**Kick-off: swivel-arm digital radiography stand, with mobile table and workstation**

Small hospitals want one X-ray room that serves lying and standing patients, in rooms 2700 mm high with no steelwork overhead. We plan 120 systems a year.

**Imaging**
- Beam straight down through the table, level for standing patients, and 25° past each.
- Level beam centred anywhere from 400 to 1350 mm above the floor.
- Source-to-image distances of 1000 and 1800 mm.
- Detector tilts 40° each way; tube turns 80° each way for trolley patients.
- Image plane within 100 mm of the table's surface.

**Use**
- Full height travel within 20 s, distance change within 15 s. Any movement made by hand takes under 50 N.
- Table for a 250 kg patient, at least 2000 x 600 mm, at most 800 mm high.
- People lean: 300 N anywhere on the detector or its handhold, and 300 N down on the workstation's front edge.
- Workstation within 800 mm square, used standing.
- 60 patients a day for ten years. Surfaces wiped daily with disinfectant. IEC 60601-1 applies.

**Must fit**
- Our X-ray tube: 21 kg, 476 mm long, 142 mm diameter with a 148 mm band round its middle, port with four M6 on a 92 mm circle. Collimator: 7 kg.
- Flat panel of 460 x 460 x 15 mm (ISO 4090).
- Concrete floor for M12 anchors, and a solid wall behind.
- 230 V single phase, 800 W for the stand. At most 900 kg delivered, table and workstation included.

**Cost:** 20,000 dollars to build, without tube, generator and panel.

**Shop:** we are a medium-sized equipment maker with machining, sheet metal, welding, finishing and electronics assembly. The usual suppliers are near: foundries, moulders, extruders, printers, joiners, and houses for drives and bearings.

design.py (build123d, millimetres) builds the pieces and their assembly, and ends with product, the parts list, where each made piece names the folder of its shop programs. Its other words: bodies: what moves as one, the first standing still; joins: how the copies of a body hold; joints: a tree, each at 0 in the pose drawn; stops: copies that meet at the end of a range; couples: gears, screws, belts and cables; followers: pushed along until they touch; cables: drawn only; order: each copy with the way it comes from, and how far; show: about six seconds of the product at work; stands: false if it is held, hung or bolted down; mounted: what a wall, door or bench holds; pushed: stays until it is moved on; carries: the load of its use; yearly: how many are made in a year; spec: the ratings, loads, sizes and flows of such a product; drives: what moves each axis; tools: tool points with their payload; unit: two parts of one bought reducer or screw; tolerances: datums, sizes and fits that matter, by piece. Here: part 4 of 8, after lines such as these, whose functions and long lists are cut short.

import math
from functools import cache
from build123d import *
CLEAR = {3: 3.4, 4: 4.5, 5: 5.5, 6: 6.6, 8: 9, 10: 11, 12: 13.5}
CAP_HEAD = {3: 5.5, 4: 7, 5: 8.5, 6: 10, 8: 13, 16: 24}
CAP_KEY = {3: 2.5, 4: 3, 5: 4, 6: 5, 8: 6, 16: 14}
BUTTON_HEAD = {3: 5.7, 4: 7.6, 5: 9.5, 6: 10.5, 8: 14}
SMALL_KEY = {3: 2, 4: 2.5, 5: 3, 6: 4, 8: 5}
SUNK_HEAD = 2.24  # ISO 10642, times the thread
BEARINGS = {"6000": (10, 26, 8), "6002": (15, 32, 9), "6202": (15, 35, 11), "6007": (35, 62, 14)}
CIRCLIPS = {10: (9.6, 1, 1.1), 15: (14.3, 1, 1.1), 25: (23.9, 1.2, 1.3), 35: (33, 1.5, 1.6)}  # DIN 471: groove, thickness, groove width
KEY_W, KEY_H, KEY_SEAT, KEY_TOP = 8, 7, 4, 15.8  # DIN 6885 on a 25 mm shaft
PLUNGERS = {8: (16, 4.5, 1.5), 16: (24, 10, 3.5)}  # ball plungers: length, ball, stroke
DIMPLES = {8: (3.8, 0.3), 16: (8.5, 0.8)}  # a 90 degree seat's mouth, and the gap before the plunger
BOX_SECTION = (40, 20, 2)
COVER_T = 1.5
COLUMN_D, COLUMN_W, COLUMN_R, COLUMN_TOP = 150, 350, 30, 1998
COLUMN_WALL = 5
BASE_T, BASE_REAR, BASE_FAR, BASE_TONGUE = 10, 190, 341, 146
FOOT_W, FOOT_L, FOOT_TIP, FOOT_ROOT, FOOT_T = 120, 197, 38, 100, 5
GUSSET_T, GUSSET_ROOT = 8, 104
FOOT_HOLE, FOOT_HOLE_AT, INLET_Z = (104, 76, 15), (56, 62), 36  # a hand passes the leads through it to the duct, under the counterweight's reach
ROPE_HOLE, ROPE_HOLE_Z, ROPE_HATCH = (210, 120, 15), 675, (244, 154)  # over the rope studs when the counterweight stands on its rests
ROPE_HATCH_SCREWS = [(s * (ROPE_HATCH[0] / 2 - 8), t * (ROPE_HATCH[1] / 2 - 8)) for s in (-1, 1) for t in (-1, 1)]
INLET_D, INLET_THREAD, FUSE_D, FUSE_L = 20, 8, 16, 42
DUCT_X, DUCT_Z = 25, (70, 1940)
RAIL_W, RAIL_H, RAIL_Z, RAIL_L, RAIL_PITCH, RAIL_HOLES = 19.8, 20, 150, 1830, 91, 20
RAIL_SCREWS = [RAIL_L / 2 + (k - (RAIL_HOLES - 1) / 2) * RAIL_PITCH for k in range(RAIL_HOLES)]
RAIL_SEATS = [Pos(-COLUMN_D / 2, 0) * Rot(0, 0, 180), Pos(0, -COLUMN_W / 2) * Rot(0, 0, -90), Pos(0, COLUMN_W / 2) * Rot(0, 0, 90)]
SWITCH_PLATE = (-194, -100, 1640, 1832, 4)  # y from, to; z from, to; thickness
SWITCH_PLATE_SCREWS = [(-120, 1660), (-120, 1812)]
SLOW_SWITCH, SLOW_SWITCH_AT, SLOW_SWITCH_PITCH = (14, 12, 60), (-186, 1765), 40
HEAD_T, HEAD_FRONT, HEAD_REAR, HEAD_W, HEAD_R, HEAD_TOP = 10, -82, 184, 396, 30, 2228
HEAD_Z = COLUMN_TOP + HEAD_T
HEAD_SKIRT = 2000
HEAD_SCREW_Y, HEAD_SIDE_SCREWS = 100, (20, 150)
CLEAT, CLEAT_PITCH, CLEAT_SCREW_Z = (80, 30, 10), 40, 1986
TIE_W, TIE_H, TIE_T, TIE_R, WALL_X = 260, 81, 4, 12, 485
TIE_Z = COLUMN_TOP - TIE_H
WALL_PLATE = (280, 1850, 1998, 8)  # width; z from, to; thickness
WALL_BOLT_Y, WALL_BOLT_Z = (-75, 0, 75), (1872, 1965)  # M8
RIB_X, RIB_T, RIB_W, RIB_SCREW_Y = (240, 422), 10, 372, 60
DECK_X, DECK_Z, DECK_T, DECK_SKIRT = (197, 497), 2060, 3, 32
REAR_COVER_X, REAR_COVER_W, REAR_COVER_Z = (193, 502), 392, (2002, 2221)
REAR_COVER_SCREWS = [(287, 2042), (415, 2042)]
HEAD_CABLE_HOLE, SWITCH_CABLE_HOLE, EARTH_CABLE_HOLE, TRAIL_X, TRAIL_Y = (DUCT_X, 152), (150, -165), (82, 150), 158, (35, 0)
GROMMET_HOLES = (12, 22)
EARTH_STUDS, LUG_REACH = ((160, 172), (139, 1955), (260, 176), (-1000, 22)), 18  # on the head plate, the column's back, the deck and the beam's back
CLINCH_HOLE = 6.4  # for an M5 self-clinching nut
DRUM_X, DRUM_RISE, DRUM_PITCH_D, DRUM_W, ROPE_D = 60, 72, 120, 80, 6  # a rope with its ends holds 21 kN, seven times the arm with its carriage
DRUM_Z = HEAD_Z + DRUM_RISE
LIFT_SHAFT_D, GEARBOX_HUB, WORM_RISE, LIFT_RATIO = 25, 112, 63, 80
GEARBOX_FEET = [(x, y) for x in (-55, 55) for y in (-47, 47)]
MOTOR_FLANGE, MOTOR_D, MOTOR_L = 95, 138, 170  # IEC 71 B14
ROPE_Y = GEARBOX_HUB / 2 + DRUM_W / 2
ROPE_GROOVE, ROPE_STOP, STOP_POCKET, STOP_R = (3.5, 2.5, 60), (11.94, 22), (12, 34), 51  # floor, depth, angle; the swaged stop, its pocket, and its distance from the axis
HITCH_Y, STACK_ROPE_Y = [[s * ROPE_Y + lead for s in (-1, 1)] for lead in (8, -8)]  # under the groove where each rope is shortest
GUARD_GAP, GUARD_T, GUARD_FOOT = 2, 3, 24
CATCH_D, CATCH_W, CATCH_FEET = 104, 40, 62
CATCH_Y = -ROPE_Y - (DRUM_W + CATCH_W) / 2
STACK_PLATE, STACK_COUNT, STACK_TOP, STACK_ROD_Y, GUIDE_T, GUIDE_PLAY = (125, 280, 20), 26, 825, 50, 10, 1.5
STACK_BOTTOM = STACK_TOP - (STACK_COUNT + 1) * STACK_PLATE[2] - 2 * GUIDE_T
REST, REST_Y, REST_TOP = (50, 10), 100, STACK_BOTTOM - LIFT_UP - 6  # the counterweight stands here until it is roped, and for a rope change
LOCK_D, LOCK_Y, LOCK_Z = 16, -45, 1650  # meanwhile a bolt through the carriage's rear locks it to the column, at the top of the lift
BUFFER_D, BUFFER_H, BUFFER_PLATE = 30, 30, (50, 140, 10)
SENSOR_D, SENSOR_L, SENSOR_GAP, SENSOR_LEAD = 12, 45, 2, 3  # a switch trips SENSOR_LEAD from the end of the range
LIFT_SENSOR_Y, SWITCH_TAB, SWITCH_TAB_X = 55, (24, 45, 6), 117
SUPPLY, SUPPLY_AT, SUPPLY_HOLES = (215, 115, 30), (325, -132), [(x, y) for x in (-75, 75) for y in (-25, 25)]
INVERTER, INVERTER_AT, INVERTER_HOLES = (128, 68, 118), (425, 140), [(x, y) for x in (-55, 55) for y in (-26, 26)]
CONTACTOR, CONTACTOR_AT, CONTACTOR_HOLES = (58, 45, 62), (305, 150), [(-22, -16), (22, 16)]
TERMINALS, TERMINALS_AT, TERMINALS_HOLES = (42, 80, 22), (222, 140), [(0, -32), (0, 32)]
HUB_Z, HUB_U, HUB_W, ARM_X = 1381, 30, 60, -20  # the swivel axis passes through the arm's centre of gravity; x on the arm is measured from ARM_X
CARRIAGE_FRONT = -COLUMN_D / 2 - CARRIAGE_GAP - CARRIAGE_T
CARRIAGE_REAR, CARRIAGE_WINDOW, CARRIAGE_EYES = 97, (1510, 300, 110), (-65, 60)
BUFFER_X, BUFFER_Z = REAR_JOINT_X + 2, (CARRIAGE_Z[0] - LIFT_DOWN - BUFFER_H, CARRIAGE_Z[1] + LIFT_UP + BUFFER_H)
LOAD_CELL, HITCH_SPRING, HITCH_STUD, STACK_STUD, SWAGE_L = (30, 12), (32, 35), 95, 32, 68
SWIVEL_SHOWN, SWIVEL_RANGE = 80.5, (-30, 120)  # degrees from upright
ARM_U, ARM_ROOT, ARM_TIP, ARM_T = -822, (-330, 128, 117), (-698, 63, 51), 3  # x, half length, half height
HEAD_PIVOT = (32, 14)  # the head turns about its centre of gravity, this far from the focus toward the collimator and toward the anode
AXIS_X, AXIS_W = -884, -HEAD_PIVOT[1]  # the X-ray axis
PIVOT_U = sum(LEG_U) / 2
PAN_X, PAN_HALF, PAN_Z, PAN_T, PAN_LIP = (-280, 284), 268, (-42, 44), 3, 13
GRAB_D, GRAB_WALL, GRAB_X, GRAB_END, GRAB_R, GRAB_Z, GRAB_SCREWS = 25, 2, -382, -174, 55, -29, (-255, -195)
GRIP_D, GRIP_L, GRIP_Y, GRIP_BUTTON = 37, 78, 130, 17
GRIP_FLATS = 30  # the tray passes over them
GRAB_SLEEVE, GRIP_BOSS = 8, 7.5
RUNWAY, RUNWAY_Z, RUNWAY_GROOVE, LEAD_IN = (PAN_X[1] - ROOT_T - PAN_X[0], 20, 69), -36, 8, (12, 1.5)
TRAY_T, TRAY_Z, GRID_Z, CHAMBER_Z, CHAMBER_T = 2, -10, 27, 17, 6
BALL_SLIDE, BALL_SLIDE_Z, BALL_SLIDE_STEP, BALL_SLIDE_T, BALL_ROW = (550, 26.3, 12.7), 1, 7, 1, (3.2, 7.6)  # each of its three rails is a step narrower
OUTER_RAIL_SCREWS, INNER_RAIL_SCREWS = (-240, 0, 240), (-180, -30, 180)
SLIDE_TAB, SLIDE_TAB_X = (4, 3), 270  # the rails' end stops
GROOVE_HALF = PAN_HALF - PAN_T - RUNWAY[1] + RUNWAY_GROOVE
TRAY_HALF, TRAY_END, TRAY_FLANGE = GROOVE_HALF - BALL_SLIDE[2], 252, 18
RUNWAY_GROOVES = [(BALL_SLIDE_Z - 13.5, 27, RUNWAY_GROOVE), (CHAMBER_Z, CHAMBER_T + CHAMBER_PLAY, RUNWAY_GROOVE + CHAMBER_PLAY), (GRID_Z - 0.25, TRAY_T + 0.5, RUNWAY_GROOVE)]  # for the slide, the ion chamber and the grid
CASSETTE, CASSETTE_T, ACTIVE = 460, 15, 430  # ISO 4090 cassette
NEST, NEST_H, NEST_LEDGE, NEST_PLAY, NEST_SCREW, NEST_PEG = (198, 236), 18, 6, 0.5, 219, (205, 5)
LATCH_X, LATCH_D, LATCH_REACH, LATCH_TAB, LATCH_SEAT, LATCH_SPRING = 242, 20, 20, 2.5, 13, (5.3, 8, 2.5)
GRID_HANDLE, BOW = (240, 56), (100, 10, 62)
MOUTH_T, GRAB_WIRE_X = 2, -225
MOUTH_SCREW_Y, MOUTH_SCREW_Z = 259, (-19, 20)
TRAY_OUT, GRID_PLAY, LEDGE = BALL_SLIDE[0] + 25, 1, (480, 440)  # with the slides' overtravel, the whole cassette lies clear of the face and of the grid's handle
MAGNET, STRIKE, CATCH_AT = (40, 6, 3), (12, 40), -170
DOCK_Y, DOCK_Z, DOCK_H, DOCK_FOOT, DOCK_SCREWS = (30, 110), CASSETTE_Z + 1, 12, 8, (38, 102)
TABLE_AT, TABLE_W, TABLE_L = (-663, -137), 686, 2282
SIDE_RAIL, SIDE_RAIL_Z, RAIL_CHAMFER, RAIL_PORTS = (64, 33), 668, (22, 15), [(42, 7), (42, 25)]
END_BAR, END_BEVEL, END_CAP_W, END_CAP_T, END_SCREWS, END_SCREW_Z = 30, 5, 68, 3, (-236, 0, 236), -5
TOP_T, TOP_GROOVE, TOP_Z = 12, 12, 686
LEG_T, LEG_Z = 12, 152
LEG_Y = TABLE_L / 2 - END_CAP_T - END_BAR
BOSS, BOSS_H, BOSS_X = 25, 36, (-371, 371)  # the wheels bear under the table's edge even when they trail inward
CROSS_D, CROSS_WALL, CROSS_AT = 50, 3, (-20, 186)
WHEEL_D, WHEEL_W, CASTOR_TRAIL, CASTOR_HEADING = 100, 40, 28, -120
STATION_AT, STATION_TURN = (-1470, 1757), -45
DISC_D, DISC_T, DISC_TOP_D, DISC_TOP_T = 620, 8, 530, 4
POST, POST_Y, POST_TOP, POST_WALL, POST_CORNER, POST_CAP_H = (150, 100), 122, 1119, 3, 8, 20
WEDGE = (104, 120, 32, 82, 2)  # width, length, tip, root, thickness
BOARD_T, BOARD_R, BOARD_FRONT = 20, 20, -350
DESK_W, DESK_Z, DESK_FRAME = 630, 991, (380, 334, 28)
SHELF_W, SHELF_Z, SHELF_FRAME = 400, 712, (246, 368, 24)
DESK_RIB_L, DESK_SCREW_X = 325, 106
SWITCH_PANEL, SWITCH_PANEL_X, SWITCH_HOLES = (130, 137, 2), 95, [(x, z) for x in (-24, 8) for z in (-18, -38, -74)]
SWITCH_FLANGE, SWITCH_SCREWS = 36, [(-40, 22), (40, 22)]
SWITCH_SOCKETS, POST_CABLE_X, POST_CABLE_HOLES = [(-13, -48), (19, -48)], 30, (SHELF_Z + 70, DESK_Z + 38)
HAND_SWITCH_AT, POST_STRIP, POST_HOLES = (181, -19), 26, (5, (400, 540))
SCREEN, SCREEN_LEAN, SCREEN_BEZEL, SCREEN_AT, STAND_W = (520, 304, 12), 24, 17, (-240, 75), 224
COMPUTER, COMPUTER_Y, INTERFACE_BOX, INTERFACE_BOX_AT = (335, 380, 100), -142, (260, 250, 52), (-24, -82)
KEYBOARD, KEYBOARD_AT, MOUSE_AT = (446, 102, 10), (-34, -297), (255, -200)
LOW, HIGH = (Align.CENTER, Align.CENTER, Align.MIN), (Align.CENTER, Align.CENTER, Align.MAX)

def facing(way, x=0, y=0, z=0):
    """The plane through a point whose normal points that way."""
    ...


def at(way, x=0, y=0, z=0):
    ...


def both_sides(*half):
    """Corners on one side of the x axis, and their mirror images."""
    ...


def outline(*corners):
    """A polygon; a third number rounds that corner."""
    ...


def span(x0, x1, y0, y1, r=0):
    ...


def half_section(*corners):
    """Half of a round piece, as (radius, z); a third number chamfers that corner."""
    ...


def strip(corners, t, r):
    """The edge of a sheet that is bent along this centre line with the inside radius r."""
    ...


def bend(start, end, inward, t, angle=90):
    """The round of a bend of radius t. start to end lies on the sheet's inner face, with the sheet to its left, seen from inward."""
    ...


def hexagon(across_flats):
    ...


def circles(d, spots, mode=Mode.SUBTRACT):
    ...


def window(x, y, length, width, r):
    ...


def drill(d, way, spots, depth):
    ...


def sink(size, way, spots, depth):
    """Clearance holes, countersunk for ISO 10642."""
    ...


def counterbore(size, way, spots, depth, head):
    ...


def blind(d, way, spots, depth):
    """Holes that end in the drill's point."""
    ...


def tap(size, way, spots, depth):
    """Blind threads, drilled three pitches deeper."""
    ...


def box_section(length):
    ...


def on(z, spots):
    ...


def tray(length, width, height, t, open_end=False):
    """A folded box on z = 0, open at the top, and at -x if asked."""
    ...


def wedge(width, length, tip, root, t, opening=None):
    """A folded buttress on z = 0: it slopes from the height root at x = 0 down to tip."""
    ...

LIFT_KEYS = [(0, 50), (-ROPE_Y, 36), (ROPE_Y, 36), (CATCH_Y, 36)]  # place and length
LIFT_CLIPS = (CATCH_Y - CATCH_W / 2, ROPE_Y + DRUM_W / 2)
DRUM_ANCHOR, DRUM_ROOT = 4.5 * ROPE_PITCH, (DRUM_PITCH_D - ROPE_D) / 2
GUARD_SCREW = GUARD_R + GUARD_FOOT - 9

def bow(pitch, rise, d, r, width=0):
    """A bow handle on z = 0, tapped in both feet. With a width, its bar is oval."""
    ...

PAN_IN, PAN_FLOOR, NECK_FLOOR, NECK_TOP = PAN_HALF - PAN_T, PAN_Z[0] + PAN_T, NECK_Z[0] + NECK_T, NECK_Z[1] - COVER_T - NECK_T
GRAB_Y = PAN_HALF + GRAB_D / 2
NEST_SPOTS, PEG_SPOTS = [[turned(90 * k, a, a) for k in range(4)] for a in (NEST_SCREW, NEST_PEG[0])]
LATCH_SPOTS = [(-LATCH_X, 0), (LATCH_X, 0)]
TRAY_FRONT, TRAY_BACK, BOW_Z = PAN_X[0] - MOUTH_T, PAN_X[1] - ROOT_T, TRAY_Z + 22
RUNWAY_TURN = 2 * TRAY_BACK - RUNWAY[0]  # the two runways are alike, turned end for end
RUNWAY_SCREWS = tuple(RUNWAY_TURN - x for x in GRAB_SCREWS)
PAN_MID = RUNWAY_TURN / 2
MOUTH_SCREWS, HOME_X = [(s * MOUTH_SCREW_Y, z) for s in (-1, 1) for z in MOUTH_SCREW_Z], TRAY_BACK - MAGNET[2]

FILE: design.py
def make_runway():
    """One for each side: y = 0 lies on the pan's wall."""
    length, width, height = RUNWAY
    with BuildPart() as runway:
        extrude(Plane.XY.offset(RUNWAY_Z) * span(TRAY_BACK - length, TRAY_BACK, 0, width), height)
        for z, t, depth in RUNWAY_GROOVES:
            with Locations((0, width, z)):
                Box(2 * length, 2 * depth, t, align=LOW, mode=Mode.SUBTRACT)
        for way, end, inward in (("-X", TRAY_BACK - length, 1), ("+X", TRAY_BACK, -1)):
            z, t, _ = RUNWAY_GROOVES[2]  # the grid's lead-in
            flare = outline((end, z - LEAD_IN[1]), (end + inward * LEAD_IN[0], z), (end + inward * LEAD_IN[0], z + t), (end, z + t + LEAD_IN[1]))
            extrude(facing("-Y", y=width) * flare, RUNWAY_GROOVE, dir=(0, -1, 0), mode=Mode.SUBTRACT)
            tap(4, way, [(end, PAN_IN - MOUTH_SCREW_Y, z) for z in MOUTH_SCREW_Z], 12)
        drill(6, "+Y", [(x, width, GRAB_Z) for x in GRAB_SCREWS + RUNWAY_SCREWS], width)
        drill(CLEAR[6], "+Y", [(x, width, GRAB_Z) for x in (GRAB_WIRE_X, RUNWAY_TURN - GRAB_WIRE_X)], width)
        drill(4, "+Y", [(PAN_MID + x, width, BALL_SLIDE_Z) for x in OUTER_RAIL_SCREWS], width)
    return runway.part


def slide_channel(k, web, lip):
    """Rail k of a ball slide, from the outside; z = 0 lies on the runway. The outer rail's screws pass through the other two."""
    (length, height, _), t = BALL_SLIDE, BALL_SLIDE_T
    half, inward = (height - k * BALL_SLIDE_STEP) / 2, math.copysign(t, lip - web)
    with BuildPart() as rail:
        with BuildSketch(facing("+X")):
            add(span(-half, half, *sorted((web, lip))))
            add(span(t - half, half - t, *sorted((web + inward, lip))), mode=Mode.SUBTRACT)
        extrude(amount=length / 2, both=True)
        drill(8.2 if k else CLEAR[4], "+Z", [(x, 0, BALL_SLIDE[2]) for x in OUTER_RAIL_SCREWS], BALL_SLIDE[2])
    return rail.part


def ball_rows(k, mode):
    (d, z), y = BALL_ROW, (BALL_SLIDE[1] - (k + 0.5) * BALL_SLIDE_STEP - BALL_SLIDE_T) / 2
    with Locations(*[at("+X", 0, s * y, z) for s in (-1, 1)]):
        Cylinder(d / 2 + (0.05 if mode == Mode.SUBTRACT else 0), BALL_SLIDE[0], mode=mode)


def stop_tabs(y, low, high, fixed):
    """A rail's tabs at its rear end run against the fixed ones of the next rail outward."""
    x = SLIDE_TAB_X - (TRAY_OUT / 2 + SLIDE_TAB[0] if fixed else 0)
    with Locations((x, -y, low), (x, y, low)):
        Box(*SLIDE_TAB, high - low, align=LOW)


def make_slide_outer_rail():
    with BuildPart() as rail:
        add(slide_channel(0, 0, 10.9))
        ball_rows(0, Mode.SUBTRACT)
        stop_tabs(6.5, BALL_SLIDE_T, 3, fixed=True)
    return rail.part


def make_slide_middle_rail():
    with BuildPart() as rail:
        add(slide_channel(1, 3.6, 11.3))
        for k in (0, 1):
            ball_rows(k, Mode.ADD)
        stop_tabs(6.5, 1.5, 4, fixed=False)
        stop_tabs(3, 4, 8, fixed=True)
    return rail.part


def make_slide_inner_rail():
    spots = [(x, 0, BALL_SLIDE[2]) for x in INNER_RAIL_SCREWS]
    with BuildPart() as rail:
        add(slide_channel(2, BALL_SLIDE[2], 5.2))
        ball_rows(1, Mode.SUBTRACT)
        stop_tabs(3, 5.5, BALL_SLIDE[2], fixed=False)
        with Locations(*spots):
            Cylinder(3, 4, align=HIGH)  # tapped collars
        drill(4, "+Z", spots, 4)
    return rail.part


def make_panel_tray():
    t, flat, front, top = TRAY_T, TRAY_HALF - 2 * TRAY_T, PAN_X[0] + 4, TRAY_Z + TRAY_T
    line = [(TRAY_END, TRAY_Z + t / 2), (TRAY_FRONT - t / 2 - 2, TRAY_Z + t / 2), (TRAY_FRONT - t / 2 - 2, GRID_Z - 3)]
    with BuildPart() as sheet:
        extrude(facing("-Y") * strip(line, t, t), flat, both=True)
        for s, (start, end) in ((-1, (front, TRAY_END)), (1, (TRAY_END, front))):  # a flange for each slide
            add(bend((start, s * flat, top), (end, s * flat, top), (0, 0, 1), t))
            extrude(facing("-Y", y=s * TRAY_HALF) * span(front, TRAY_END, top + t, TRAY_Z + TRAY_FLANGE), t, dir=(0, -s, 0))
            drill(CLEAR[4], "+Y" if s > 0 else "-Y", [(PAN_MID + x, s * TRAY_HALF, BALL_SLIDE_Z) for x in INNER_RAIL_SCREWS], t)
        extrude(Plane.XY.offset(TRAY_Z) * span(CASSETTE / 2, HOME_X, CATCH_AT - STRIKE[1] / 2 - 5, CATCH_AT + STRIKE[1] / 2 + 5, 4), t, dir=(0, 0, 1))  # reaches the catch
        with BuildSketch(Plane.XY.offset(TRAY_Z)):
            with GridLocations(200, 200, 2, 2):  # a hand lifts the cassette through these
                RectangleRounded(170, 170, 20)
            circles(CLINCH_HOLE, NEST_SPOTS + LATCH_SPOTS, Mode.ADD)
            circles(NEST_PEG[1] + 0.3, PEG_SPOTS, Mode.ADD)
        extrude(amount=t, mode=Mode.SUBTRACT)
        drill(CLEAR[5], "-X", [(TRAY_FRONT - t - 2, s * BOW[0] / 2, BOW_Z) for s in (-1, 1)], t)
    return sheet.part


def make_cassette_nest():
    """A corner of the cassette drops into each; z = 0 lies on the tray."""
    (inner, outer), seat = NEST, CASSETTE / 2 + NEST_PLAY
    with BuildPart() as nest:
        extrude(span(inner, outer, inner, outer, 2), NEST_H)
        extrude(Plane.XY.offset(NEST_LEDGE) * span(0, seat, 0, seat), NEST_H, mode=Mode.SUBTRACT)
        extrude(Plane.XY.offset(NEST_H) * span(0, seat + 3, 0, seat + 3), -3, taper=45, mode=Mode.SUBTRACT)  # lead-in
        with Locations(PEG_SPOTS[0]):
            Cylinder(NEST_PEG[1] / 2, TRAY_T, align=HIGH)
        sink(5, "+Z", on(NEST_LEDGE, NEST_SPOTS[:1]), NEST_LEDGE)
    return nest.part


def make_cassette_latch():
    """Its tab turns over the cassette's rim, and a wave washer under its nut keeps it where it is set."""
    under = NEST_LEDGE + CASSETTE_T + 0.3
    top = [(0, 0, under + LATCH_TAB)]
    with BuildPart() as latch:
        Cylinder(LATCH_D / 2, under, align=LOW)
        with BuildSketch(Plane.XY.offset(under)):
            SlotCenterPoint(((LATCH_REACH - LATCH_D / 2) / 2, 0), (0, 0), LATCH_D)
        extrude(amount=LATCH_TAB)
        drill(CLEAR[5], "+Z", top, under + LATCH_TAB)
        drill(14, "+Z", top, under + LATCH_TAB - LATCH_SEAT)
        drill(9.4, "-Z", [(0, 0, 0)], 2.5)  # over the clinch nut
    return latch.part


def make_tray_handle():
    return bow(BOW[0], BOW[2] - BOW[1], BOW[1], 14)


def make_flat_panel():
    """ISO 4090 cassette."""
    with BuildPart() as panel:
        extrude(span(-CASSETTE / 2, CASSETTE / 2, -CASSETTE / 2, CASSETTE / 2, 4), CASSETTE_T)
        extrude(Plane.XY.offset(CASSETTE_T) * span(-ACTIVE / 2, ACTIVE / 2, -ACTIVE / 2, ACTIVE / 2), -0.5, mode=Mode.SUBTRACT)
    return panel.part


def make_panel_dock():
    with BuildPart() as dock:
        extrude(span(CASSETTE / 2 + 0.5, TRAY_BACK, *DOCK_Y), DOCK_H)
        counterbore(4, "-X", [(0, y, DOCK_H / 2) for y in DOCK_SCREWS], TRAY_BACK, TRAY_BACK - DOCK_FOOT)
    return dock.part


def make_catch_magnet():
    with BuildPart() as magnet:
        Box(*MAGNET, align=LOW)
    return magnet.part


def make_strike():
    with BuildPart() as strike:
        extrude(span(HOME_X - STRIKE[0], HOME_X, CATCH_AT - STRIKE[1] / 2, CATCH_AT + STRIKE[1] / 2, 1), COVER_T)
    return strike.part


def make_ion_chamber():
    with BuildPart() as chamber:
        extrude(span(PAN_X[0] + 0.1, TRAY_BACK - 0.1, 0.1 - GROOVE_HALF, GROOVE_HALF - 0.1), CHAMBER_T)
    return chamber.part


def make_grid_frame():
    width, reach = GRID_HANDLE
    with BuildPart() as frame:
        with BuildSketch():
            add(outline(*both_sides((HOME_X, GROOVE_HALF - 1, 8), (TRAY_FRONT, GROOVE_HALF - 1), (TRAY_FRONT, width / 2), (TRAY_FRONT - reach, width / 2, 50))))
            window(0, 0, CASSETTE + 2 * GRID_PLAY, CASSETTE + 2 * GRID_PLAY, 2)
            window(TRAY_FRONT - reach / 2 + 4, 0, 26, width - 90, 12)
        extrude(amount=TRAY_T)
    return frame.part


def make_grid_ledge():
    """The grid is bonded onto it; it lies under the frame, and so keys the grid's tube side."""
    with BuildPart() as ledge:
        with BuildSketch():
            RectangleRounded(LEDGE[0], LEDGE[0], 20)
            window(0, 0, LEDGE[1], LEDGE[1], 4)
        extrude(amount=COVER_T)
    return ledge.part


def make_grid():
    with BuildPart() as grid:
        extrude(span(-CASSETTE / 2, CASSETTE / 2, -CASSETTE / 2, CASSETTE / 2, 4), TRAY_T)
    return grid.part


def make_grab_rail():
    with BuildPart() as rail:
        with BuildLine():
            FilletPolyline((GRAB_END, -GRAB_Y), (GRAB_X, -GRAB_Y), (GRAB_X, GRAB_Y), (GRAB_END, GRAB_Y), radius=GRAB_R)
        with BuildSketch(facing("+X", GRAB_END, -GRAB_Y)):
            Circle(GRAB_D / 2)
            Circle(GRAB_D / 2 - GRAB_WALL, mode=Mode.SUBTRACT)
        sweep()
        for way, side in (("-Y", -1), ("+Y", 1)):
            drill(GRAB_SLEEVE + 0.2, way, [(x, side * (GRAB_Y + GRAB_D / 2), 0) for x in GRAB_SCREWS], GRAB_D)
            drill(CLEAR[6], way, [(GRAB_WIRE_X, side * GRAB_Y, 0)], GRAB_D / 2)
            drill(4, "+X", [(GRAB_X + GRAB_D / 2, side * GRIP_Y, 0)], GRAB_D / 2)
            drill(GRIP_BOSS + 0.5, "-X", [(GRAB_X - GRAB_D / 2, side * GRIP_Y + k * GRIP_BUTTON, 0) for k in (-1, 0, 1)], GRAB_D / 2)
    return rail.part


def make_grab_rail_plug():
    r = GRAB_D / 2 - GRAB_WALL
    with BuildPart() as plug:
        revolve(half_section((0, 0), (r - 2, 0), (r - 2, -11), (r + 0.04, -11, 0.5), (r + 0.04, 0), (GRAB_D / 2 - 0.1, 0), (GRAB_D / 2 - 0.1, 3, 1), (0, 3)), Axis.Z)
    return plug.part


def grip_half():
    """Lies round the rail, which runs along y."""
    r = GRIP_D / 2
    with BuildPart() as half:
        with Locations(at("+Y")):
            Cylinder(r, GRIP_L)
        fillet(half.edges().filter_by(GeomType.CIRCLE), 3)
        with Locations(at("+Y")):
            Cylinder(GRAB_D / 2, GRIP_L, mode=Mode.SUBTRACT)
        Box(GRIP_FLATS, GRIP_L, GRIP_D, mode=Mode.INTERSECT)
        split(bisect_by=Plane.XY.offset(0.2))
    return half.part


def make_grip_front():
    with BuildPart() as half:
        add(grip_half())
        with Locations(*[(0, s * GRIP_BUTTON, GRAB_D / 2 + 1) for s in (-1, 1)]):
            Cylinder(9, GRIP_D / 2 - GRAB_D / 2 - 1, align=LOW)
            Cylinder(GRIP_BOSS / 2, 4, align=HIGH)  # lines the hole for the button's leads
        with Locations((0, 0, GRIP_D / 2 - 2)):
            Cylinder(GRIP_BOSS / 2, 14, align=HIGH)  # reaches into the rail, and takes the screw
        drill(14.2, "+Z", [(0, s * GRIP_BUTTON, GRIP_D / 2) for s in (-1, 1)], 3.5)
        drill(5, "+Z", [(0, s * GRIP_BUTTON, GRIP_D / 2) for s in (-1, 1)], GRIP_D / 2)
        drill(2.6, "-Z", [(0, 0, 0)], GRIP_D / 2 - 1)
    return half.part


def make_grip_back():
    with BuildPart() as half:
        add(grip_half())
        drill(4, "+Z", [(0, 0, GRIP_D / 2)], GRIP_D / 2)
        drill(7.5, "+Z", [(0, 0, GRIP_D / 2)], 3)
    return half.part


def make_grip_button():
    with BuildPart() as button:
        revolve(Plane.XZ * outline((0, 0), (7, 0), (7, 9, 4), (0, 9)), Axis.Z)
    return button.part


# ---------------------------------------------------------------- table; x = 0 is its middle, and z = 0 the floor

RAIL_INNER = TABLE_W / 2 - SIDE_RAIL[0]
TABLE_RAIL_L, BAR_Z, LEG_MID = TABLE_L - 2 * END_CAP_T, SIDE_RAIL_Z + END_BAR / 2, LEG_Y - LEG_T / 2
LEG_LINE = [(-405, LEG_Z, 14), (405, LEG_Z, 14), (405, 211, 34), (314, 211, 40), (314, SIDE_RAIL_Z), (RAIL_INNER - 0.5, SIDE_RAIL_Z), (RAIL_INNER - 0.5, TOP_Z), (0.5 - RAIL_INNER, TOP_Z), (0.5 - RAIL_INNER, SIDE_RAIL_Z), (-318, SIDE_RAIL_Z),
            (-318, 598, 22), (-246, 620, 80), (189, 620, 104), (189, 251, 116), (-216, 211, 200), (-405, 211, 34)]


def make_table_leg():
    with BuildPart() as leg:
        with BuildSketch():
            add(outline(*LEG_LINE))
            with Locations(*[(x, LEG_Z) for x in BOSS_X]):
                Rectangle(BOSS, 2 * BOSS_H, mode=Mode.SUBTRACT)
            circles(8, [(x, BAR_Z + END_SCREW_Z) for x in END_SCREWS])
        extrude(amount=LEG_T)
    return leg.part


def make_castor_boss():
    with BuildPart() as boss:
        Box(BOSS, BOSS, BOSS_H, align=LOW)
        tap(12, "-Z", [(0, 0, 0)], 25)
    return boss.part


def make_cross_tube():
    with BuildPart() as tube:
        with BuildSketch():
            Circle(CROSS_D / 2)
            Circle(CROSS_D / 2 - CROSS_WALL, mode=Mode.SUBTRACT)
        extrude(amount=LEG_Y - LEG_T, both=True)
    return tube.part


def rail_end(width):
    """From the rail's outer lower edge, inward and up."""
    return [(0, 0), (width, 0), (width, SIDE_RAIL[1]), (RAIL_CHAMFER[0], SIDE_RAIL[1]), (0, SIDE_RAIL[1] - RAIL_CHAMFER[1])]


def make_side_rail():
    """Solid, milled from flat bar."""
    width, low = SIDE_RAIL[0], TOP_Z - SIDE_RAIL_Z
    with BuildPart() as rail:
        with BuildSketch():
            add(outline(*rail_end(width)))
            add(span(width - TOP_GROOVE, width, low, low + TOP_T + 0.3), mode=Mode.SUBTRACT)
        extrude(amount=TABLE_RAIL_L / 2, both=True)
        for way, side in (("-Z", -1), ("+Z", 1)):
            tap(5, way, on(side * TABLE_RAIL_L / 2, RAIL_PORTS), 16)
    return rail.part


def make_end_cap():
    with BuildPart() as cap:
        with BuildSketch():
            add(outline(*rail_end(END_CAP_W)))
            circles(CLEAR[5], RAIL_PORTS)
        extrude(amount=END_CAP_T / 2, both=True)
    return cap.part


def make_end_bar():
    with BuildPart() as bar:
        Box(2 * RAIL_INNER, END_BAR, END_BAR)
        chamfer(bar.edges().filter_by(Axis.X).group_by(Axis.Z)[-1].sort_by(Axis.Y)[0], END_BEVEL)
        counterbore(8, "-Y", [(x, -END_BAR / 2, END_SCREW_Z) for x in END_SCREWS], END_BAR, 8)
    return bar.part


def make_table_top():
    half = RAIL_INNER + TOP_GROOVE - 1
    with BuildPart() as top:
        extrude(span(-half, half, 0.3 - LEG_Y, LEG_Y - 0.3), TOP_T)
    return top.part


CASTOR_HEAD, FORK_TOP, FORK_R, FORK_T = 60, 130, 40, 3


def make_castor_head():
    r = CASTOR_HEAD / 2
    with BuildPart() as head:
        revolve(half_section((0, FORK_TOP - 9), (18, FORK_TOP - 9), (18, FORK_TOP - FORK_T - 0.1), (10, FORK_TOP - FORK_T - 0.1), (10, FORK_TOP + 0.1), (r - 3, FORK_TOP + 0.1), (r - 3, FORK_TOP + 5), (r, FORK_TOP + 5),
                             (r, LEG_Z - 4, 2), (14, LEG_Z - 4), (14, LEG_Z), (6, LEG_Z), (6, LEG_Z + 22, 1), (0, LEG_Z + 22)), Axis.Z)
    return head.part


def make_castor_fork():
    """x points the way that the wheel trails."""
    cheek, axle = WHEEL_W / 2 + 2, WHEEL_D / 2
    plan = lambda t: [(t - FORK_R, FORK_R - t, FORK_R - t - 1), (16, FORK_R - t, 20), (28, cheek + FORK_T - t), (CASTOR_TRAIL + 30 + t, cheek + FORK_T - t)]
    with BuildPart() as fork:
        extrude(outline(*both_sides(*plan(0))), FORK_TOP, dir=(0, 0, 1))
        extrude(outline(*both_sides(*plan(FORK_T))), FORK_TOP - FORK_T, dir=(0, 0, 1), mode=Mode.SUBTRACT)
        extrude(facing("-Y") * outline((-FORK_R, FORK_TOP), (-FORK_R, 100), (4, axle + 2, 40), (CASTOR_TRAIL + 14, axle - 20, 14), (CASTOR_TRAIL + 14, 100), (CASTOR_TRAIL + 30, 112), (CASTOR_TRAIL + 30, FORK_TOP)), FORK_R, both=True, mode=Mode.INTERSECT)
        extrude(facing("-Y") * strip([(CASTOR_TRAIL + 20, FORK_TOP - 2.5), (CASTOR_TRAIL + 42, FORK_TOP - 2.5), (CASTOR_TRAIL + 50, 100)], FORK_T, FORK_T), cheek + 1, both=True)  # brake pedal
        drill(20.2, "+Z", [(0, 0, FORK_TOP)], FORK_T)
        with Locations(at("+Y", CASTOR_TRAIL, 0, axle)):
            Cylinder(6, WHEEL_W + 20)
        for way, side in (("-Y", -1), ("+Y", 1)):
            extrude(facing(way, CASTOR_TRAIL, side * (WHEEL_W / 2 + 0.2), axle) * hexagon(17), 9)
    return fork.part


def make_castor_wheel():
    r, z = WHEEL_D / 2 - 10, WHEEL_W / 2
    with BuildPart() as wheel:
        revolve(half_section((6.05, -z), (14, -z), (14, 5 - z), (r - 4, 5 - z), (r - 4, -z), (r, -z), (r, z), (r - 4, z), (r - 4, z - 5), (14, z - 5), (14, z), (6.05, z)), Axis.Z)
    return wheel.part


def make_castor_tread():
    r, z = WHEEL_D / 2, WHEEL_W / 2
    with BuildPart() as tread:
        revolve(Plane.XZ * outline((r - 10, -z), (r, -z, 4), (r, z, 4), (r - 10, z)), Axis.Z)
    return tread.part


# ---------------------------------------------------------------- workstation; x runs to the user's right, y away from the user

DISC_TOP = DISC_T + DISC_TOP_T


def make_disc():
    with BuildPart() as disc:
        Cylinder(DISC_D / 2, DISC_T, align=LOW)
    return disc.part


def make_disc_top():
    with BuildPart() as disc:
        Cylinder(DISC_TOP_D / 2, DISC_TOP_T, align=LOW)
    return disc.part


def post_plan(depth):
    return span(depth - POST[0] / 2, POST[0] / 2 - depth, POST_Y + depth, POST_Y + POST[1] - depth, POST_CORNER - depth)


def make_post():
    with BuildPart() as post:
        with BuildSketch(Plane.XY.offset(DISC_TOP)):
            add(post_plan(0))
            add(post_plan(POST_WALL), mode=Mode.SUBTRACT)
        extrude(amount=POST_TOP - POST_CAP_H - DISC_TOP)
        drill(5, "-Y", [(POST_HOLES[0], POST_Y, z) for z in POST_HOLES[1]], POST_WALL)
        drill(GROMMET_HOLES[1], "-Y", [(POST_CABLE_X, POST_Y, z) for z in POST_CABLE_HOLES], POST_WALL)  # for the monitor's lead
        drill(INLET_D, "+Y", [(0, POST_Y + POST[1], INLET_Z)], POST_WALL)
    return post.part


def make_post_cap():
    with BuildPart() as cap:
        extrude(post_plan(-1), POST_CAP_H)
        extrude(post_plan(POST_WALL - 0.04), -15)
        extrude(Plane.XY.offset(-15) * post_plan(POST_WALL + 2), POST_CAP_H + 12, mode=Mode.SUBTRACT)
    return cap.part


def make_post_strip():
    with BuildPart() as band_:
        Box(2, POST_STRIP, POST_TOP - POST_CAP_H - DISC_TOP, align=LOW)
    return band_.part


def make_wedge():
    return wedge(*WEDGE)


def make_desk_rib():
    """Two under each board, from the post along the wedge to the frame's front."""
    return box_section(DESK_RIB_L)


def frame_screws(frame):
    return [(x * (frame[1] / 2 - 30), y * DESK_SCREW_X) for x in (-1, 1) for y in (-1, 1)]


def board_frame(frame):
    """Built lying on its top, with its open end at -x."""
    with BuildPart() as sheet:
        add(tray(frame[1], frame[0], frame[2], WEDGE[4], open_end=True))
        drill(CLEAR[4], "-Z", on(0, frame_screws(frame)), WEDGE[4])
    return sheet.part


def make_desk_frame():
    return board_frame(DESK_FRAME)


def make_shelf_frame():
    return board_frame(SHELF_FRAME)


def work_board(width, frame):
    with BuildPart() as board:
        extrude(span(-width / 2, width / 2, BOARD_FRONT, POST_Y, BOARD_R), BOARD_T)
        blind(3, "-Z", [(y, POST_Y - frame[1] / 2 - x, 0) for x, y in frame_screws(frame)], 16)
    return board.part


def make_desk():
    with BuildPart() as board:
        add(work_board(DESK_W, DESK_FRAME))
        blind(3, "-Z", [(SWITCH_PANEL_X + x, BOARD_FRONT + y, 0) for x, y in SWITCH_SCREWS], 16)
    return board.part


def make_shelf():
    return work_board(SHELF_W, SHELF_FRAME)


def make_switch_panel():
    """Hangs under the desk's front edge."""
    width, height, t = SWITCH_PANEL
    with BuildPart() as plate:
        extrude(facing("+X") * strip([(SWITCH_FLANGE, -t / 2), (t / 2, -t / 2), (t / 2, -height)], t, t), width / 2, both=True)
        fillet(plate.edges().filter_by(Axis.Y).group_by(Axis.Z)[0], 22)
        drill(CLEAR[4], "-Y", [(x, 0, z) for x, z in SWITCH_HOLES], t)
        drill(12, "-Y", [(x, 0, z) for x, z in SWITCH_SOCKETS], t)
        drill(CLEAR[4], "+Z", on(0, SWITCH_SCREWS), t)
    return plate.part


def make_switch_holder():
    with BuildPart() as holder:
        with BuildSketch():
            Circle(19)
            add(span(-40, 0, 15, 19))
            Circle(16.2, mode=Mode.SUBTRACT)
        extrude(amount=-46)
        with Locations((0, 0, -46)):
            Cylinder(19, 3, align=LOW)
        drill(18, "-Z", [(0, 0, -46)], 3)
        extrude(span(-9, 9, -20, 0), -46, mode=Mode.SUBTRACT)  # the switch's lead comes out forward
    return holder.part


def make_hand_switch():
    with BuildPart() as switch:
        revolve(Plane.XZ * outline((0, -48), (4, -48), (8, -20), (8, 0), (16, 0), (16, 52, 4), (10, 52), (10, 60), (7, 60), (7, 66, 2), (0, 66)), Axis.Z)
    return switch.part


def make_computer():
    length, depth, height = COMPUTER
    with BuildPart() as case:
        Box(length, depth, height, align=LOW)
        fillet(case.edges().filter_by(Axis.X).group_by(Axis.Y)[0], 12)
        with Locations((-length / 2 + 22, -depth / 2, height / 2), (8, -depth / 2, height / 2)):
            Box(3, 6, height, mode=Mode.SUBTRACT)
        with Locations((-66, -depth / 2, height / 2)):
            Box(130, 3, 80, mode=Mode.SUBTRACT)
        with Locations(at("-Y", -66, -depth / 2, height / 2)), GridLocations(1, 9, 1, 9):  # louvres
            Box(126, 3, 7, mode=Mode.SUBTRACT)
        with Locations((length / 2 - 16, -depth / 2, height / 2)):
            Box(1.5, 2, height, mode=Mode.SUBTRACT)
    return case.part


def make_interface_box():
    length, depth, height = INTERFACE_BOX
    with BuildPart() as case:
        Box(length, depth, height, align=LOW)
        fillet(case.edges().filter_by(Axis.Y), 5)
        with Locations((-length / 2 + 42, -depth / 2, height / 2)):
            Box(34, 8, 18, mode=Mode.SUBTRACT)
        with Locations(at("+X", length / 2, 20, height / 2 - 4)), GridLocations(12, 8, 16, 3):  # vents
            Box(6, 3, 4, mode=Mode.SUBTRACT)
    return case.part


def make_mains_rocker():
    with BuildPart() as rocker:
        Box(34, 6, 18)
    return rocker.part


SCREEN_SEAT = Pos(0, *SCREEN_AT) * Rot(90 - SCREEN_LEAN, 0, 0)  # from the desk to the middle of the screen's lower edge


def make_monitor():
    width, height, t = SCREEN
    with BuildPart() as case:
        extrude(span(-width / 2, width / 2, 0, height, 8), -t)
        extrude(Plane.XY.offset(-t) * span(-170, 170, 50, 250, 20), -16)
        extrude(span(SCREEN_BEZEL - width / 2, width / 2 - SCREEN_BEZEL, SCREEN_BEZEL + 8, height - SCREEN_BEZEL), -1, mode=Mode.SUBTRACT)
    return case.part


def make_monitor_screen():
    width, height, _ = SCREEN
    with BuildPart() as screen:
        extrude(Plane.XY.offset(-1) * span(SCREEN_BEZEL + 1 - width / 2, width / 2 - SCREEN_BEZEL - 1, SCREEN_BEZEL + 9, height - SCREEN_BEZEL - 1), 0.8)
    return screen.part


def make_monitor_stand():
    back = lambda up, out: tuple((SCREEN_SEAT * Pos(0, up, -SCREEN[2] - 16 - out)).position)[1:]
    with BuildPart() as stand:
        extrude(span(-STAND_W / 2, STAND_W / 2, SCREEN_AT[0] - 5, SCREEN_AT[0] + 215, 10), 8)
        extrude(facing("+X") * outline((SCREEN_AT[0] + 2, 8), (SCREEN_AT[0] + 24, 8), back(170, 14), back(170, 0), back(52, 0)), STAND_W / 2 - 6, both=True)
    return stand.part


def make_keyboard():
    length, depth, height = KEYBOARD
    with BuildPart() as keyboard:
        extrude(span(-length / 2, length / 2, -depth / 2, depth / 2, 6), height)
        with Locations((0, 0, height)), GridLocations(19, 19, 23, 5):
            Box(16, 16, 4, align=LOW)
    return keyboard.part


def make_mouse():
    rows = [(0, 31, 56, 0), (12, 33, 58, 0), (24, 28, 48, 3), (33, 17, 30, 7), (37, 5, 10, 9)]  # height, half width, half length, shift
    with BuildPart() as mouse:
        for z, a, b, shift in rows:
            with BuildSketch(Plane.XY.offset(z)):
                with Locations((0, -shift)):
                    Ellipse(a, b)
        loft()
    return mouse.part

# ---------------------------------------------------------------- standard parts

@cache
def make_fastener(code):
    """A screw by its standard and size; z = 0 bears on the work."""
    standard, size = code.split()
    d, length = (float(n) for n in size.lstrip("M").split("x"))
    r, tip = d / 2, [(0, -length), (d / 2, -length, 0.1 * d)]
    if standard == "ISO4762":
        corners, top, key = [*tip, (r, 0), (CAP_HEAD[d] / 2, 0), (CAP_HEAD[d] / 2, d, 0.08 * d), (0, d)], d, CAP_KEY[d]
    elif standard == "ISO7380":
        head = BUTTON_HEAD[d] / 2
        corners, top, key = [*tip, (r, 0), (head, 0), (head, 0.08 * d), (0.9 * head, 0.22 * d), (0.68 * head, 0.42 * d), (0.4 * head, 0.55 * d), (0, 0.55 * d)], 0.55 * d, SMALL_KEY[d]
    elif standard == "ISO10642":
        corners, top, key = [*tip, (r, r - SUNK_HEAD * r), (SUNK_HEAD * r, 0), (0, 0)], 0, SMALL_KEY[d]
    elif standard == "TAPPING":
        corners, top, key = [(0, -length), (0.1 * d, -length), (r, 0.8 * d - length), (r, 0), (0.95 * d, 0), (0.95 * d, 0.48 * d), (0.62 * d, 0.83 * d), (0, 0.83 * d)], 0.83 * d, 0.5 * d
    else:  # set screw, threaded rod
        corners, top, key = [*tip, (r, 0), (0, 0)], 0, r * (standard == "ISO4026")
    with BuildPart() as part:
        revolve(half_section(*corners), Axis.Z)
        if key:
            extrude(Plane.XY.offset(top) * hexagon(key), -0.4 * d, mode=Mode.SUBTRACT)
    return part.part


def make_nut(d, across_flats, height):
    with BuildPart() as nut:
        extrude(hexagon(across_flats), height)
        drill(d, "+Z", [(0, 0, height)], height)
    return nut.part


def make_lock_nut(d, across_flats, height, with_insert):
    with BuildPart() as nut:
        add(make_nut(d, across_flats, height))
        revolve(half_section((d / 2, height), (0.47 * across_flats, height), (0.4 * across_flats, with_insert), (d / 2, with_insert)), Axis.Z)
    return nut.part


def make_clinch_nut():
    with BuildPart() as nut:
        revolve(half_section((2.5, -0.9), (CLINCH_HOLE / 2, -0.9), (CLINCH_HOLE / 2, 0), (4.35, 0), (4.35, 2), (2.5, 2)), Axis.Z)
    return nut.part


def make_washer(bore, outside, t):
    with BuildPart() as washer:
        revolve(half_section((bore / 2, 0), (outside / 2, 0), (outside / 2, t), (bore / 2, t)), Axis.Z)
    return washer.part


def make_grommet(hole, wall):
    """Its tapered end is pushed through the wall."""
    r, lip = hole / 2, 1.5
    with BuildPart() as grommet:
        revolve(half_section((r - 2.5, -lip), (r + 2.5, -lip, 0.8), (r + 2.5, 0), (r, 0), (r, wall), (r + 1, wall), (r - 0.5, wall + 2 * lip), (r - 2.5, wall + 2 * lip)), Axis.Z)
    return grommet.part


def make_bush(hole, length):
    r = hole / 2 - 0.1
    with BuildPart() as bush:
        revolve(half_section((r - 1, -length), (r, -length, 0.3), (r, 0), (r + 2, 0), (r + 2, 1), (r - 1, 1)), Axis.Z)
    return bush.part


def make_standoff(d, across_flats, length, stud):
    """Tapped at the top, with a stud at the foot."""
    with BuildPart() as post:
        extrude(hexagon(across_flats), length)
        drill(d, "+Z", [(0, 0, length)], min(10, length - 1))
        Cylinder(d / 2, stud, align=HIGH)
    return post.part


def make_ring(size, inner):
    """One ring of a sealed ball bearing."""
    bore, od, width = BEARINGS[size]
    split_at = (bore + 0.32 * (od - bore)) / 2
    track = lambda r: [(r, width), (r, width / 2 + 2), (r + 2, width / 2), (r, width / 2 - 2), (r, 0)] if size == "6007" else [(r, width), (r, 0)]
    edge = (bore if inner else od) / 2
    with BuildPart() as ring:
        revolve(half_section((edge, 0, 0.3), (edge, width, 0.3), *track(split_at + (0 if inner else 0.1))), Axis.Z)
    return ring.part


def make_circlip(d):
    groove, t, _ = CIRCLIPS[d]
    with BuildPart() as clip:
        with BuildSketch():
            Circle(groove / 2 + 0.08 * d + 1.1)
            Circle(groove / 2, mode=Mode.SUBTRACT)
            Rectangle(0.14 * d, d, align=(Align.CENTER, Align.MAX), mode=Mode.SUBTRACT)
        extrude(amount=t)
    return clip.part


def make_plunger(size):
    """The ball stands out at z = 0."""
    length, ball, stroke = PLUNGERS[size]
    bore, lip = ball / 2 + 0.05, math.sqrt(stroke * (ball - stroke)) + 0.03
    with BuildPart() as body:
        revolve(half_section((0, -length), (size / 2, -length, 0.06 * size), (size / 2, 0, 0.06 * size), (lip, 0), (bore, -0.1 * ball), (bore, -ball), (0, -ball)), Axis.Z)
        with Locations((0, 0, -length)):
            Box(size, 0.15 * size, 0.19 * size, align=LOW, mode=Mode.SUBTRACT)
    return body.part


def make_ball(d):
    with BuildPart() as ball:
        Sphere(d / 2)
    return ball.part


def make_key(length):
    with BuildPart() as key:
        with BuildSketch():
            SlotOverall(length, KEY_W, rotation=90)
        extrude(amount=KEY_H)
    return key.part


def make_dowel(d, length):
    r = (d + 0.015) / 2  # ISO 8734, m6
    with BuildPart() as pin:
        revolve(half_section((0, 0), (r, 0, 0.6), (r, length, 0.6), (0, length)), Axis.Z)
    return pin.part


# ---------------------------------------------------------------- where everything stands

WORLD = Location()
ARM = Pos(ARM_X, 0, HUB_Z) * Rot(SWIVEL_SHOWN - 90, 0, 0) * Pos(0, -HUB_U, -HUB_W)
SLIDE = ARM * Pos(0, ARM_U)
FOCUS = SLIDE * Pos(AXIS_X, -HEAD_PIVOT[0], AXIS_W)
DETECTOR = ARM * Pos(AXIS_X, PIVOT_U, AXIS_W) * Rot(90, 0, 0)
TABLE = Pos(*TABLE_AT)
STATION = Pos(*STATION_AT) * Rot(0, 0, STATION_TURN)
SIDES = (("-Y", -1), ("+Y", 1))
AT, BODIES, CODES, DETENTS = {}, {"frame": []}, {}, {}


def place(body, name, frame, spots=(WORLD,)):
    for spot in spots:
        AT.setdefault(name, []).append(frame * spot)
        BODIES.setdefault(body, []).append(f"{name}-{len(AT[name])}")


def fasten(body, name, code, frame, way, spots):
    CODES[name] = code
    place(body, name, frame, [at(way, *p) for p in spots])


def bearing(name, frame, inner_body, outer_body):
    place(inner_body, f"{name} inner ring", frame)
    place(outer_body, f"{name} outer ring", frame)


def limit_switch(body, face, wall):
    """The wall's far side lies this far behind the switch's face."""
    place(body, "Limit switch", face)
    place(body, "Limit switch nut", face * at("-Z", z=-wall))


def earth_stud(body, seat):
    place(body, "Earth lug", seat)
    fasten(body, "Earth screw", "ISO7380 M5x8", seat, "+Z", [(0, 0, 1)])


def stop_button(body, seat, wall):
    place(body, "Emergency stop", seat)
    place(body, "Emergency stop nut", seat * at("-Z", z=-wall))


def detent(name, body, kind, size, face, stands_out=None):
    """A ball plunger; unless its ball stands out less, that lies in a dimple."""
    (_, ball, stroke), (mouth, gap) = PLUNGERS[size], DIMPLES[size]
    stands_out = stands_out or gap + (mouth + ball) / 2 - ball / math.sqrt(2)
    place(body, f"{kind} plunger", face)
    place(name, f"{kind} ball", face * Pos(0, 0, stands_out - ball / 2))
    DETENTS[name] = (body, face, [-stands_out, stroke - stands_out])


# Column
place("frame", "Base plate", WORLD)
place("frame", "Column", WORLD)
place("frame", "Foot", Pos((FOOT_W - COLUMN_D) / 2, -COLUMN_W / 2, BASE_T) * Rot(0, 0, -90))
place("frame", "Side gusset", at("+X", -COLUMN_D / 2, COLUMN_W / 2 - COLUMN_R + math.sqrt(COLUMN_R ** 2 - (COLUMN_R - GUSSET_T) ** 2), BASE_T))
place("frame", "Rear gusset", WORLD, [at("-Y", COLUMN_D / 2, y, BASE_T) for y in (GUSSET_T - BASE_TONGUE, BASE_TONGUE)])
for z, way, s in zip(BUFFER_Z, ("+Z", "-Z"), (1, -1)):
    place("frame", "Buffer shelf", at(way, COLUMN_D / 2, 0, z - s * BUFFER_PLATE[2]))
    place("frame", "Buffer", at(way, BUFFER_X, 0, z))
    place("frame", "Switch tab", at("+X", SWITCH_TAB_X, LIFT_SENSOR_Y, z) * Rot(0, 0, 90 - 90 * s))
    limit_switch("frame", at("-X", CARRIAGE_REAR + SENSOR_GAP, LIFT_SENSOR_Y, z + s * (BUFFER_H + SENSOR_LEAD)), SWITCH_TAB_X + SWITCH_TAB[2] - CARRIAGE_REAR - SENSOR_GAP)
fasten("frame", "Lock bolt", "ISO4762 M16x40", WORLD, "+Z", [((COLUMN_D + BUFFER_PLATE[0]) / 2, LOCK_Y, BUFFER_Z[0])])
place("frame", "Stack rest", WORLD, [at("-Y", 0, s * REST_Y + REST[1] / 2, BASE_T) for s in (-1, 1)])
DUCT_Y = COLUMN_W / 2 - COLUMN_WALL - BOX_SECTION[1] / 2
place("frame", "Column duct", Pos(DUCT_X, DUCT_Y, DUCT_Z[0]))
for seat in RAIL_SEATS:
    place("frame", "Lift rail", seat * Pos(0, 0, RAIL_Z))
    fasten("frame", "Rail screw", "ISO10642 M5x25", seat, "+X", [(RAIL_H, 0, RAIL_Z + z) for z in RAIL_SCREWS])
COLUMN_BACK = at("+X", COLUMN_D / 2)
place("frame", "Rope hatch", COLUMN_BACK * Pos(0, ROPE_HOLE_Z))
fasten("frame", "Rope hatch screw", "ISO7380 M4x6", AT["Rope hatch"][0], "+Z", on(COVER_T, ROPE_HATCH_SCREWS))
place("frame", "Switch plate", COLUMN_BACK)
fasten("frame", "Switch plate screw", "ISO7380 M4x8", COLUMN_BACK, "+Z", on(SWITCH_PLATE[4], SWITCH_PLATE_SCREWS))
place("frame", "Slow switch", at("-X", COLUMN_D / 2, *SLOW_SWITCH_AT))
fasten("frame", "Slow switch screw", "ISO7380 M4x10", COLUMN_BACK * Pos(*SLOW_SWITCH_AT), "+Z", [(0, s * SLOW_SWITCH_PITCH / 2, SWITCH_PLATE[4]) for s in (-1, 1)])

# Head
place("frame", "Head plate", Pos(0, 0, COLUMN_TOP))
place("frame", "Cleat", WORLD, [at(way, 0, s * (COLUMN_W / 2 - COLUMN_WALL - CLEAT[2]), COLUMN_TOP) * Rot(0, 0, 90 + 90 * s) for way, s in SIDES])
place("frame", "Wall tie", Pos(0, 0, TIE_Z))
place("frame", "Tie cheek", WORLD, [at("-Y", 0, y, TIE_Z) for y in (-TIE_W / 2, TIE_W / 2 + TIE_T)])
place("frame", "Tie grommet", WORLD, [Pos(TRAIL_X, y, TIE_Z) for y in TRAIL_Y])
earth_stud("frame", Pos(*EARTH_STUDS[0], HEAD_Z) * Rot(0, 0, -90))
earth_stud("frame", COLUMN_BACK * Pos(*EARTH_STUDS[1]) * Rot(0, 0, 90))
place("frame", "Wall plate", at("+X", WALL_X))
place("frame", "Wall spacer", WORLD, [at("+X", WALL_X + WALL_PLATE[3], 0, z) for z in WALL_BOLT_Z])
place("frame", "Head rib", WORLD, [at("+X", x - RIB_T / 2, 0, COLUMN_TOP) for x in RIB_X])
place("frame", "Deck", Pos(0, 0, DECK_Z))
fasten("frame", "Deck screw", "ISO7380 M5x12", WORLD, "+Z", [(x, s * RIB_SCREW_Y, DECK_Z) for x in RIB_X for s in (-1, 1)])
for name, spot, holes in (("Power supply", SUPPLY_AT, SUPPLY_HOLES), ("Inverter", INVERTER_AT, INVERTER_HOLES), ("Contactor", CONTACTOR_AT, CONTACTOR_HOLES), ("Terminal strip", TERMINALS_AT, TERMINALS_HOLES)):
    place("frame", name, Pos(*spot, DECK_Z))
    fasten("frame", "Unit screw", "ISO7380 M4x8", Pos(*spot, DECK_Z), "-Z", on(-DECK_T, holes))
place("frame", "Front cover", Pos(0, 0, HEAD_SKIRT))
place("frame", "Front cover top", Pos(0, 0, HEAD_TOP - COVER_T))
fasten("frame", "Front cover screw", "ISO7380 M4x10", Pos(0, 0, COLUMN_TOP + HEAD_T / 2), "-X", [(HEAD_FRONT, s * HEAD_SCREW_Y, 0) for s in (-1, 1)])
fasten("frame", "Front cover screw", "ISO7380 M4x10", Pos(0, 0, COLUMN_TOP + HEAD_T / 2), "+Y", [(x, HEAD_W / 2, 0) for x in HEAD_SIDE_SCREWS])
place("frame", "Rear cover", at("-Z", sum(REAR_COVER_X) / 2, 0, REAR_COVER_Z[1]))
for way, s in SIDES:
    fasten("frame", "Cleat screw", "ISO10642 M5x16", WORLD, way, [(k * CLEAT_PITCH / 2, s * COLUMN_W / 2, CLEAT_SCREW_Z) for k in (-1, 1)])
    fasten("frame", "Rear cover screw", "ISO7380 M5x8", WORLD, way, [(x, s * REAR_COVER_W / 2, z) for x, z in REAR_COVER_SCREWS])
    place("frame", "Clinch nut", WORLD, [at(way, x, s * (REAR_COVER_W / 2 - COVER_T - DECK_T), z) * Rot(180, 0, 0) for x, z in REAR_COVER_SCREWS])
place("frame", "Clinch nut", at("-Z", *EARTH_STUDS[2], DECK_Z - DECK_T))
earth_stud("frame", Pos(*EARTH_STUDS[2], DECK_Z) * Rot(0, 0, -90))

# Lift drive and counterweight
GEARBOX = Pos(DRUM_X, 0, DRUM_Z)
LIFT_SHAFT, LIFT_MOTOR = GEARBOX * at("+Y"), GEARBOX * at("+X", MOTOR_FLANGE, 0, WORM_RISE)
place("frame", "Gearbox case", GEARBOX)
fasten("frame", "Gearbox screw", "ISO4762 M8x20", GEARBOX, "+Z", on(10 - DRUM_RISE, GEARBOX_FEET))
place("frame", "Lift motor", LIFT_MOTOR)
place("frame", "Lift brake", LIFT_MOTOR * Pos(0, 0, MOTOR_L))
place("frame", "Lift encoder", LIFT_MOTOR * Pos(0, 0, MOTOR_L + 36))
place("lift rotor", "Lift rotor", LIFT_MOTOR)
place("drums", "Worm wheel", LIFT_SHAFT)
place("drums", "Lift shaft", LIFT_SHAFT)
for name, (z, _) in zip(("Gearbox key", "Drum key", "Drum key", "Drum key"), LIFT_KEYS):
    place("drums", name, LIFT_SHAFT * at("+X", LIFT_SHAFT_D / 2 - KEY_SEAT, 0, z))
for way, s, clip in zip(("-Z", "+Z"), (-1, 1), LIFT_CLIPS):
    place("drums", "Rope drum", LIFT_SHAFT * Pos(0, 0, s * ROPE_Y))
    place("drums", "Drum circlip", LIFT_SHAFT * at(way, z=clip))
    place("drums", "Rope stop", LIFT_SHAFT, [at("+X", -ROPE_STOP[1] / 2, STOP_R, s * ROPE_Y + k * DRUM_ANCHOR) for k in (-1, 1)])
    place("frame", "Rope guard", GEARBOX * Pos(0, s * ROPE_Y))
    fasten("frame", "Guard screw", "ISO7380 M6x12", WORLD, "+Z", [(DRUM_X + k * GUARD_SCREW, s * ROPE_Y, HEAD_Z + GUARD_T) for k in (-1, 1)])
place("frame", "Catch case", GEARBOX * Pos(0, CATCH_Y))
place("drums", "Catch wheel", LIFT_SHAFT * Pos(0, 0, CATCH_Y))
fasten("frame", "Catch screw", "ISO4762 M8x20", GEARBOX, "+Z", [(s * CATCH_FEET, CATCH_Y, 10 - DRUM_RISE) for s in (-1, 1)])
place("counterweight", "Stack guide", WORLD, [Pos(0, 0, STACK_TOP - STACK_PLATE[2] - GUIDE_T), Pos(0, 0, STACK_BOTTOM)])
place("counterweight", "Stack lid", Pos(0, 0, STACK_TOP - STACK_PLATE[2]))
place("counterweight", "Stack plate", WORLD, [Pos(0, 0, STACK_TOP - GUIDE_T - (k + 2) * STACK_PLATE[2]) for k in range(STACK_COUNT)])
for (_, s), y in zip(SIDES, STACK_ROPE_Y):
    fasten("counterweight", "Stack rod", "ROD M12x600", WORLD, "+Z", [(0, s * STACK_ROD_Y, STACK_TOP + 20)])
    for end in (at("-Z", 0, s * STACK_ROD_Y, STACK_BOTTOM), at("+Z", 0, s * STACK_ROD_Y, STACK_TOP)):
        place("counterweight", "Stack washer", end)
        place("counterweight", "Stack nut", end * Pos(0, 0, 2.5))
    lid = Pos(DRUM_X - DRUM_PITCH_D / 2, y, STACK_TOP)
    place("counterweight", "Stack stud", lid * Pos(0, 0, STACK_STUD - STACK_PLATE[2] + 2))
    place("counterweight", "Rope nut", lid)

# Carriage
HUB = at("+X", CARRIAGE_FRONT, 0, HUB_Z)
place("carriage", "Carriage front", HUB)
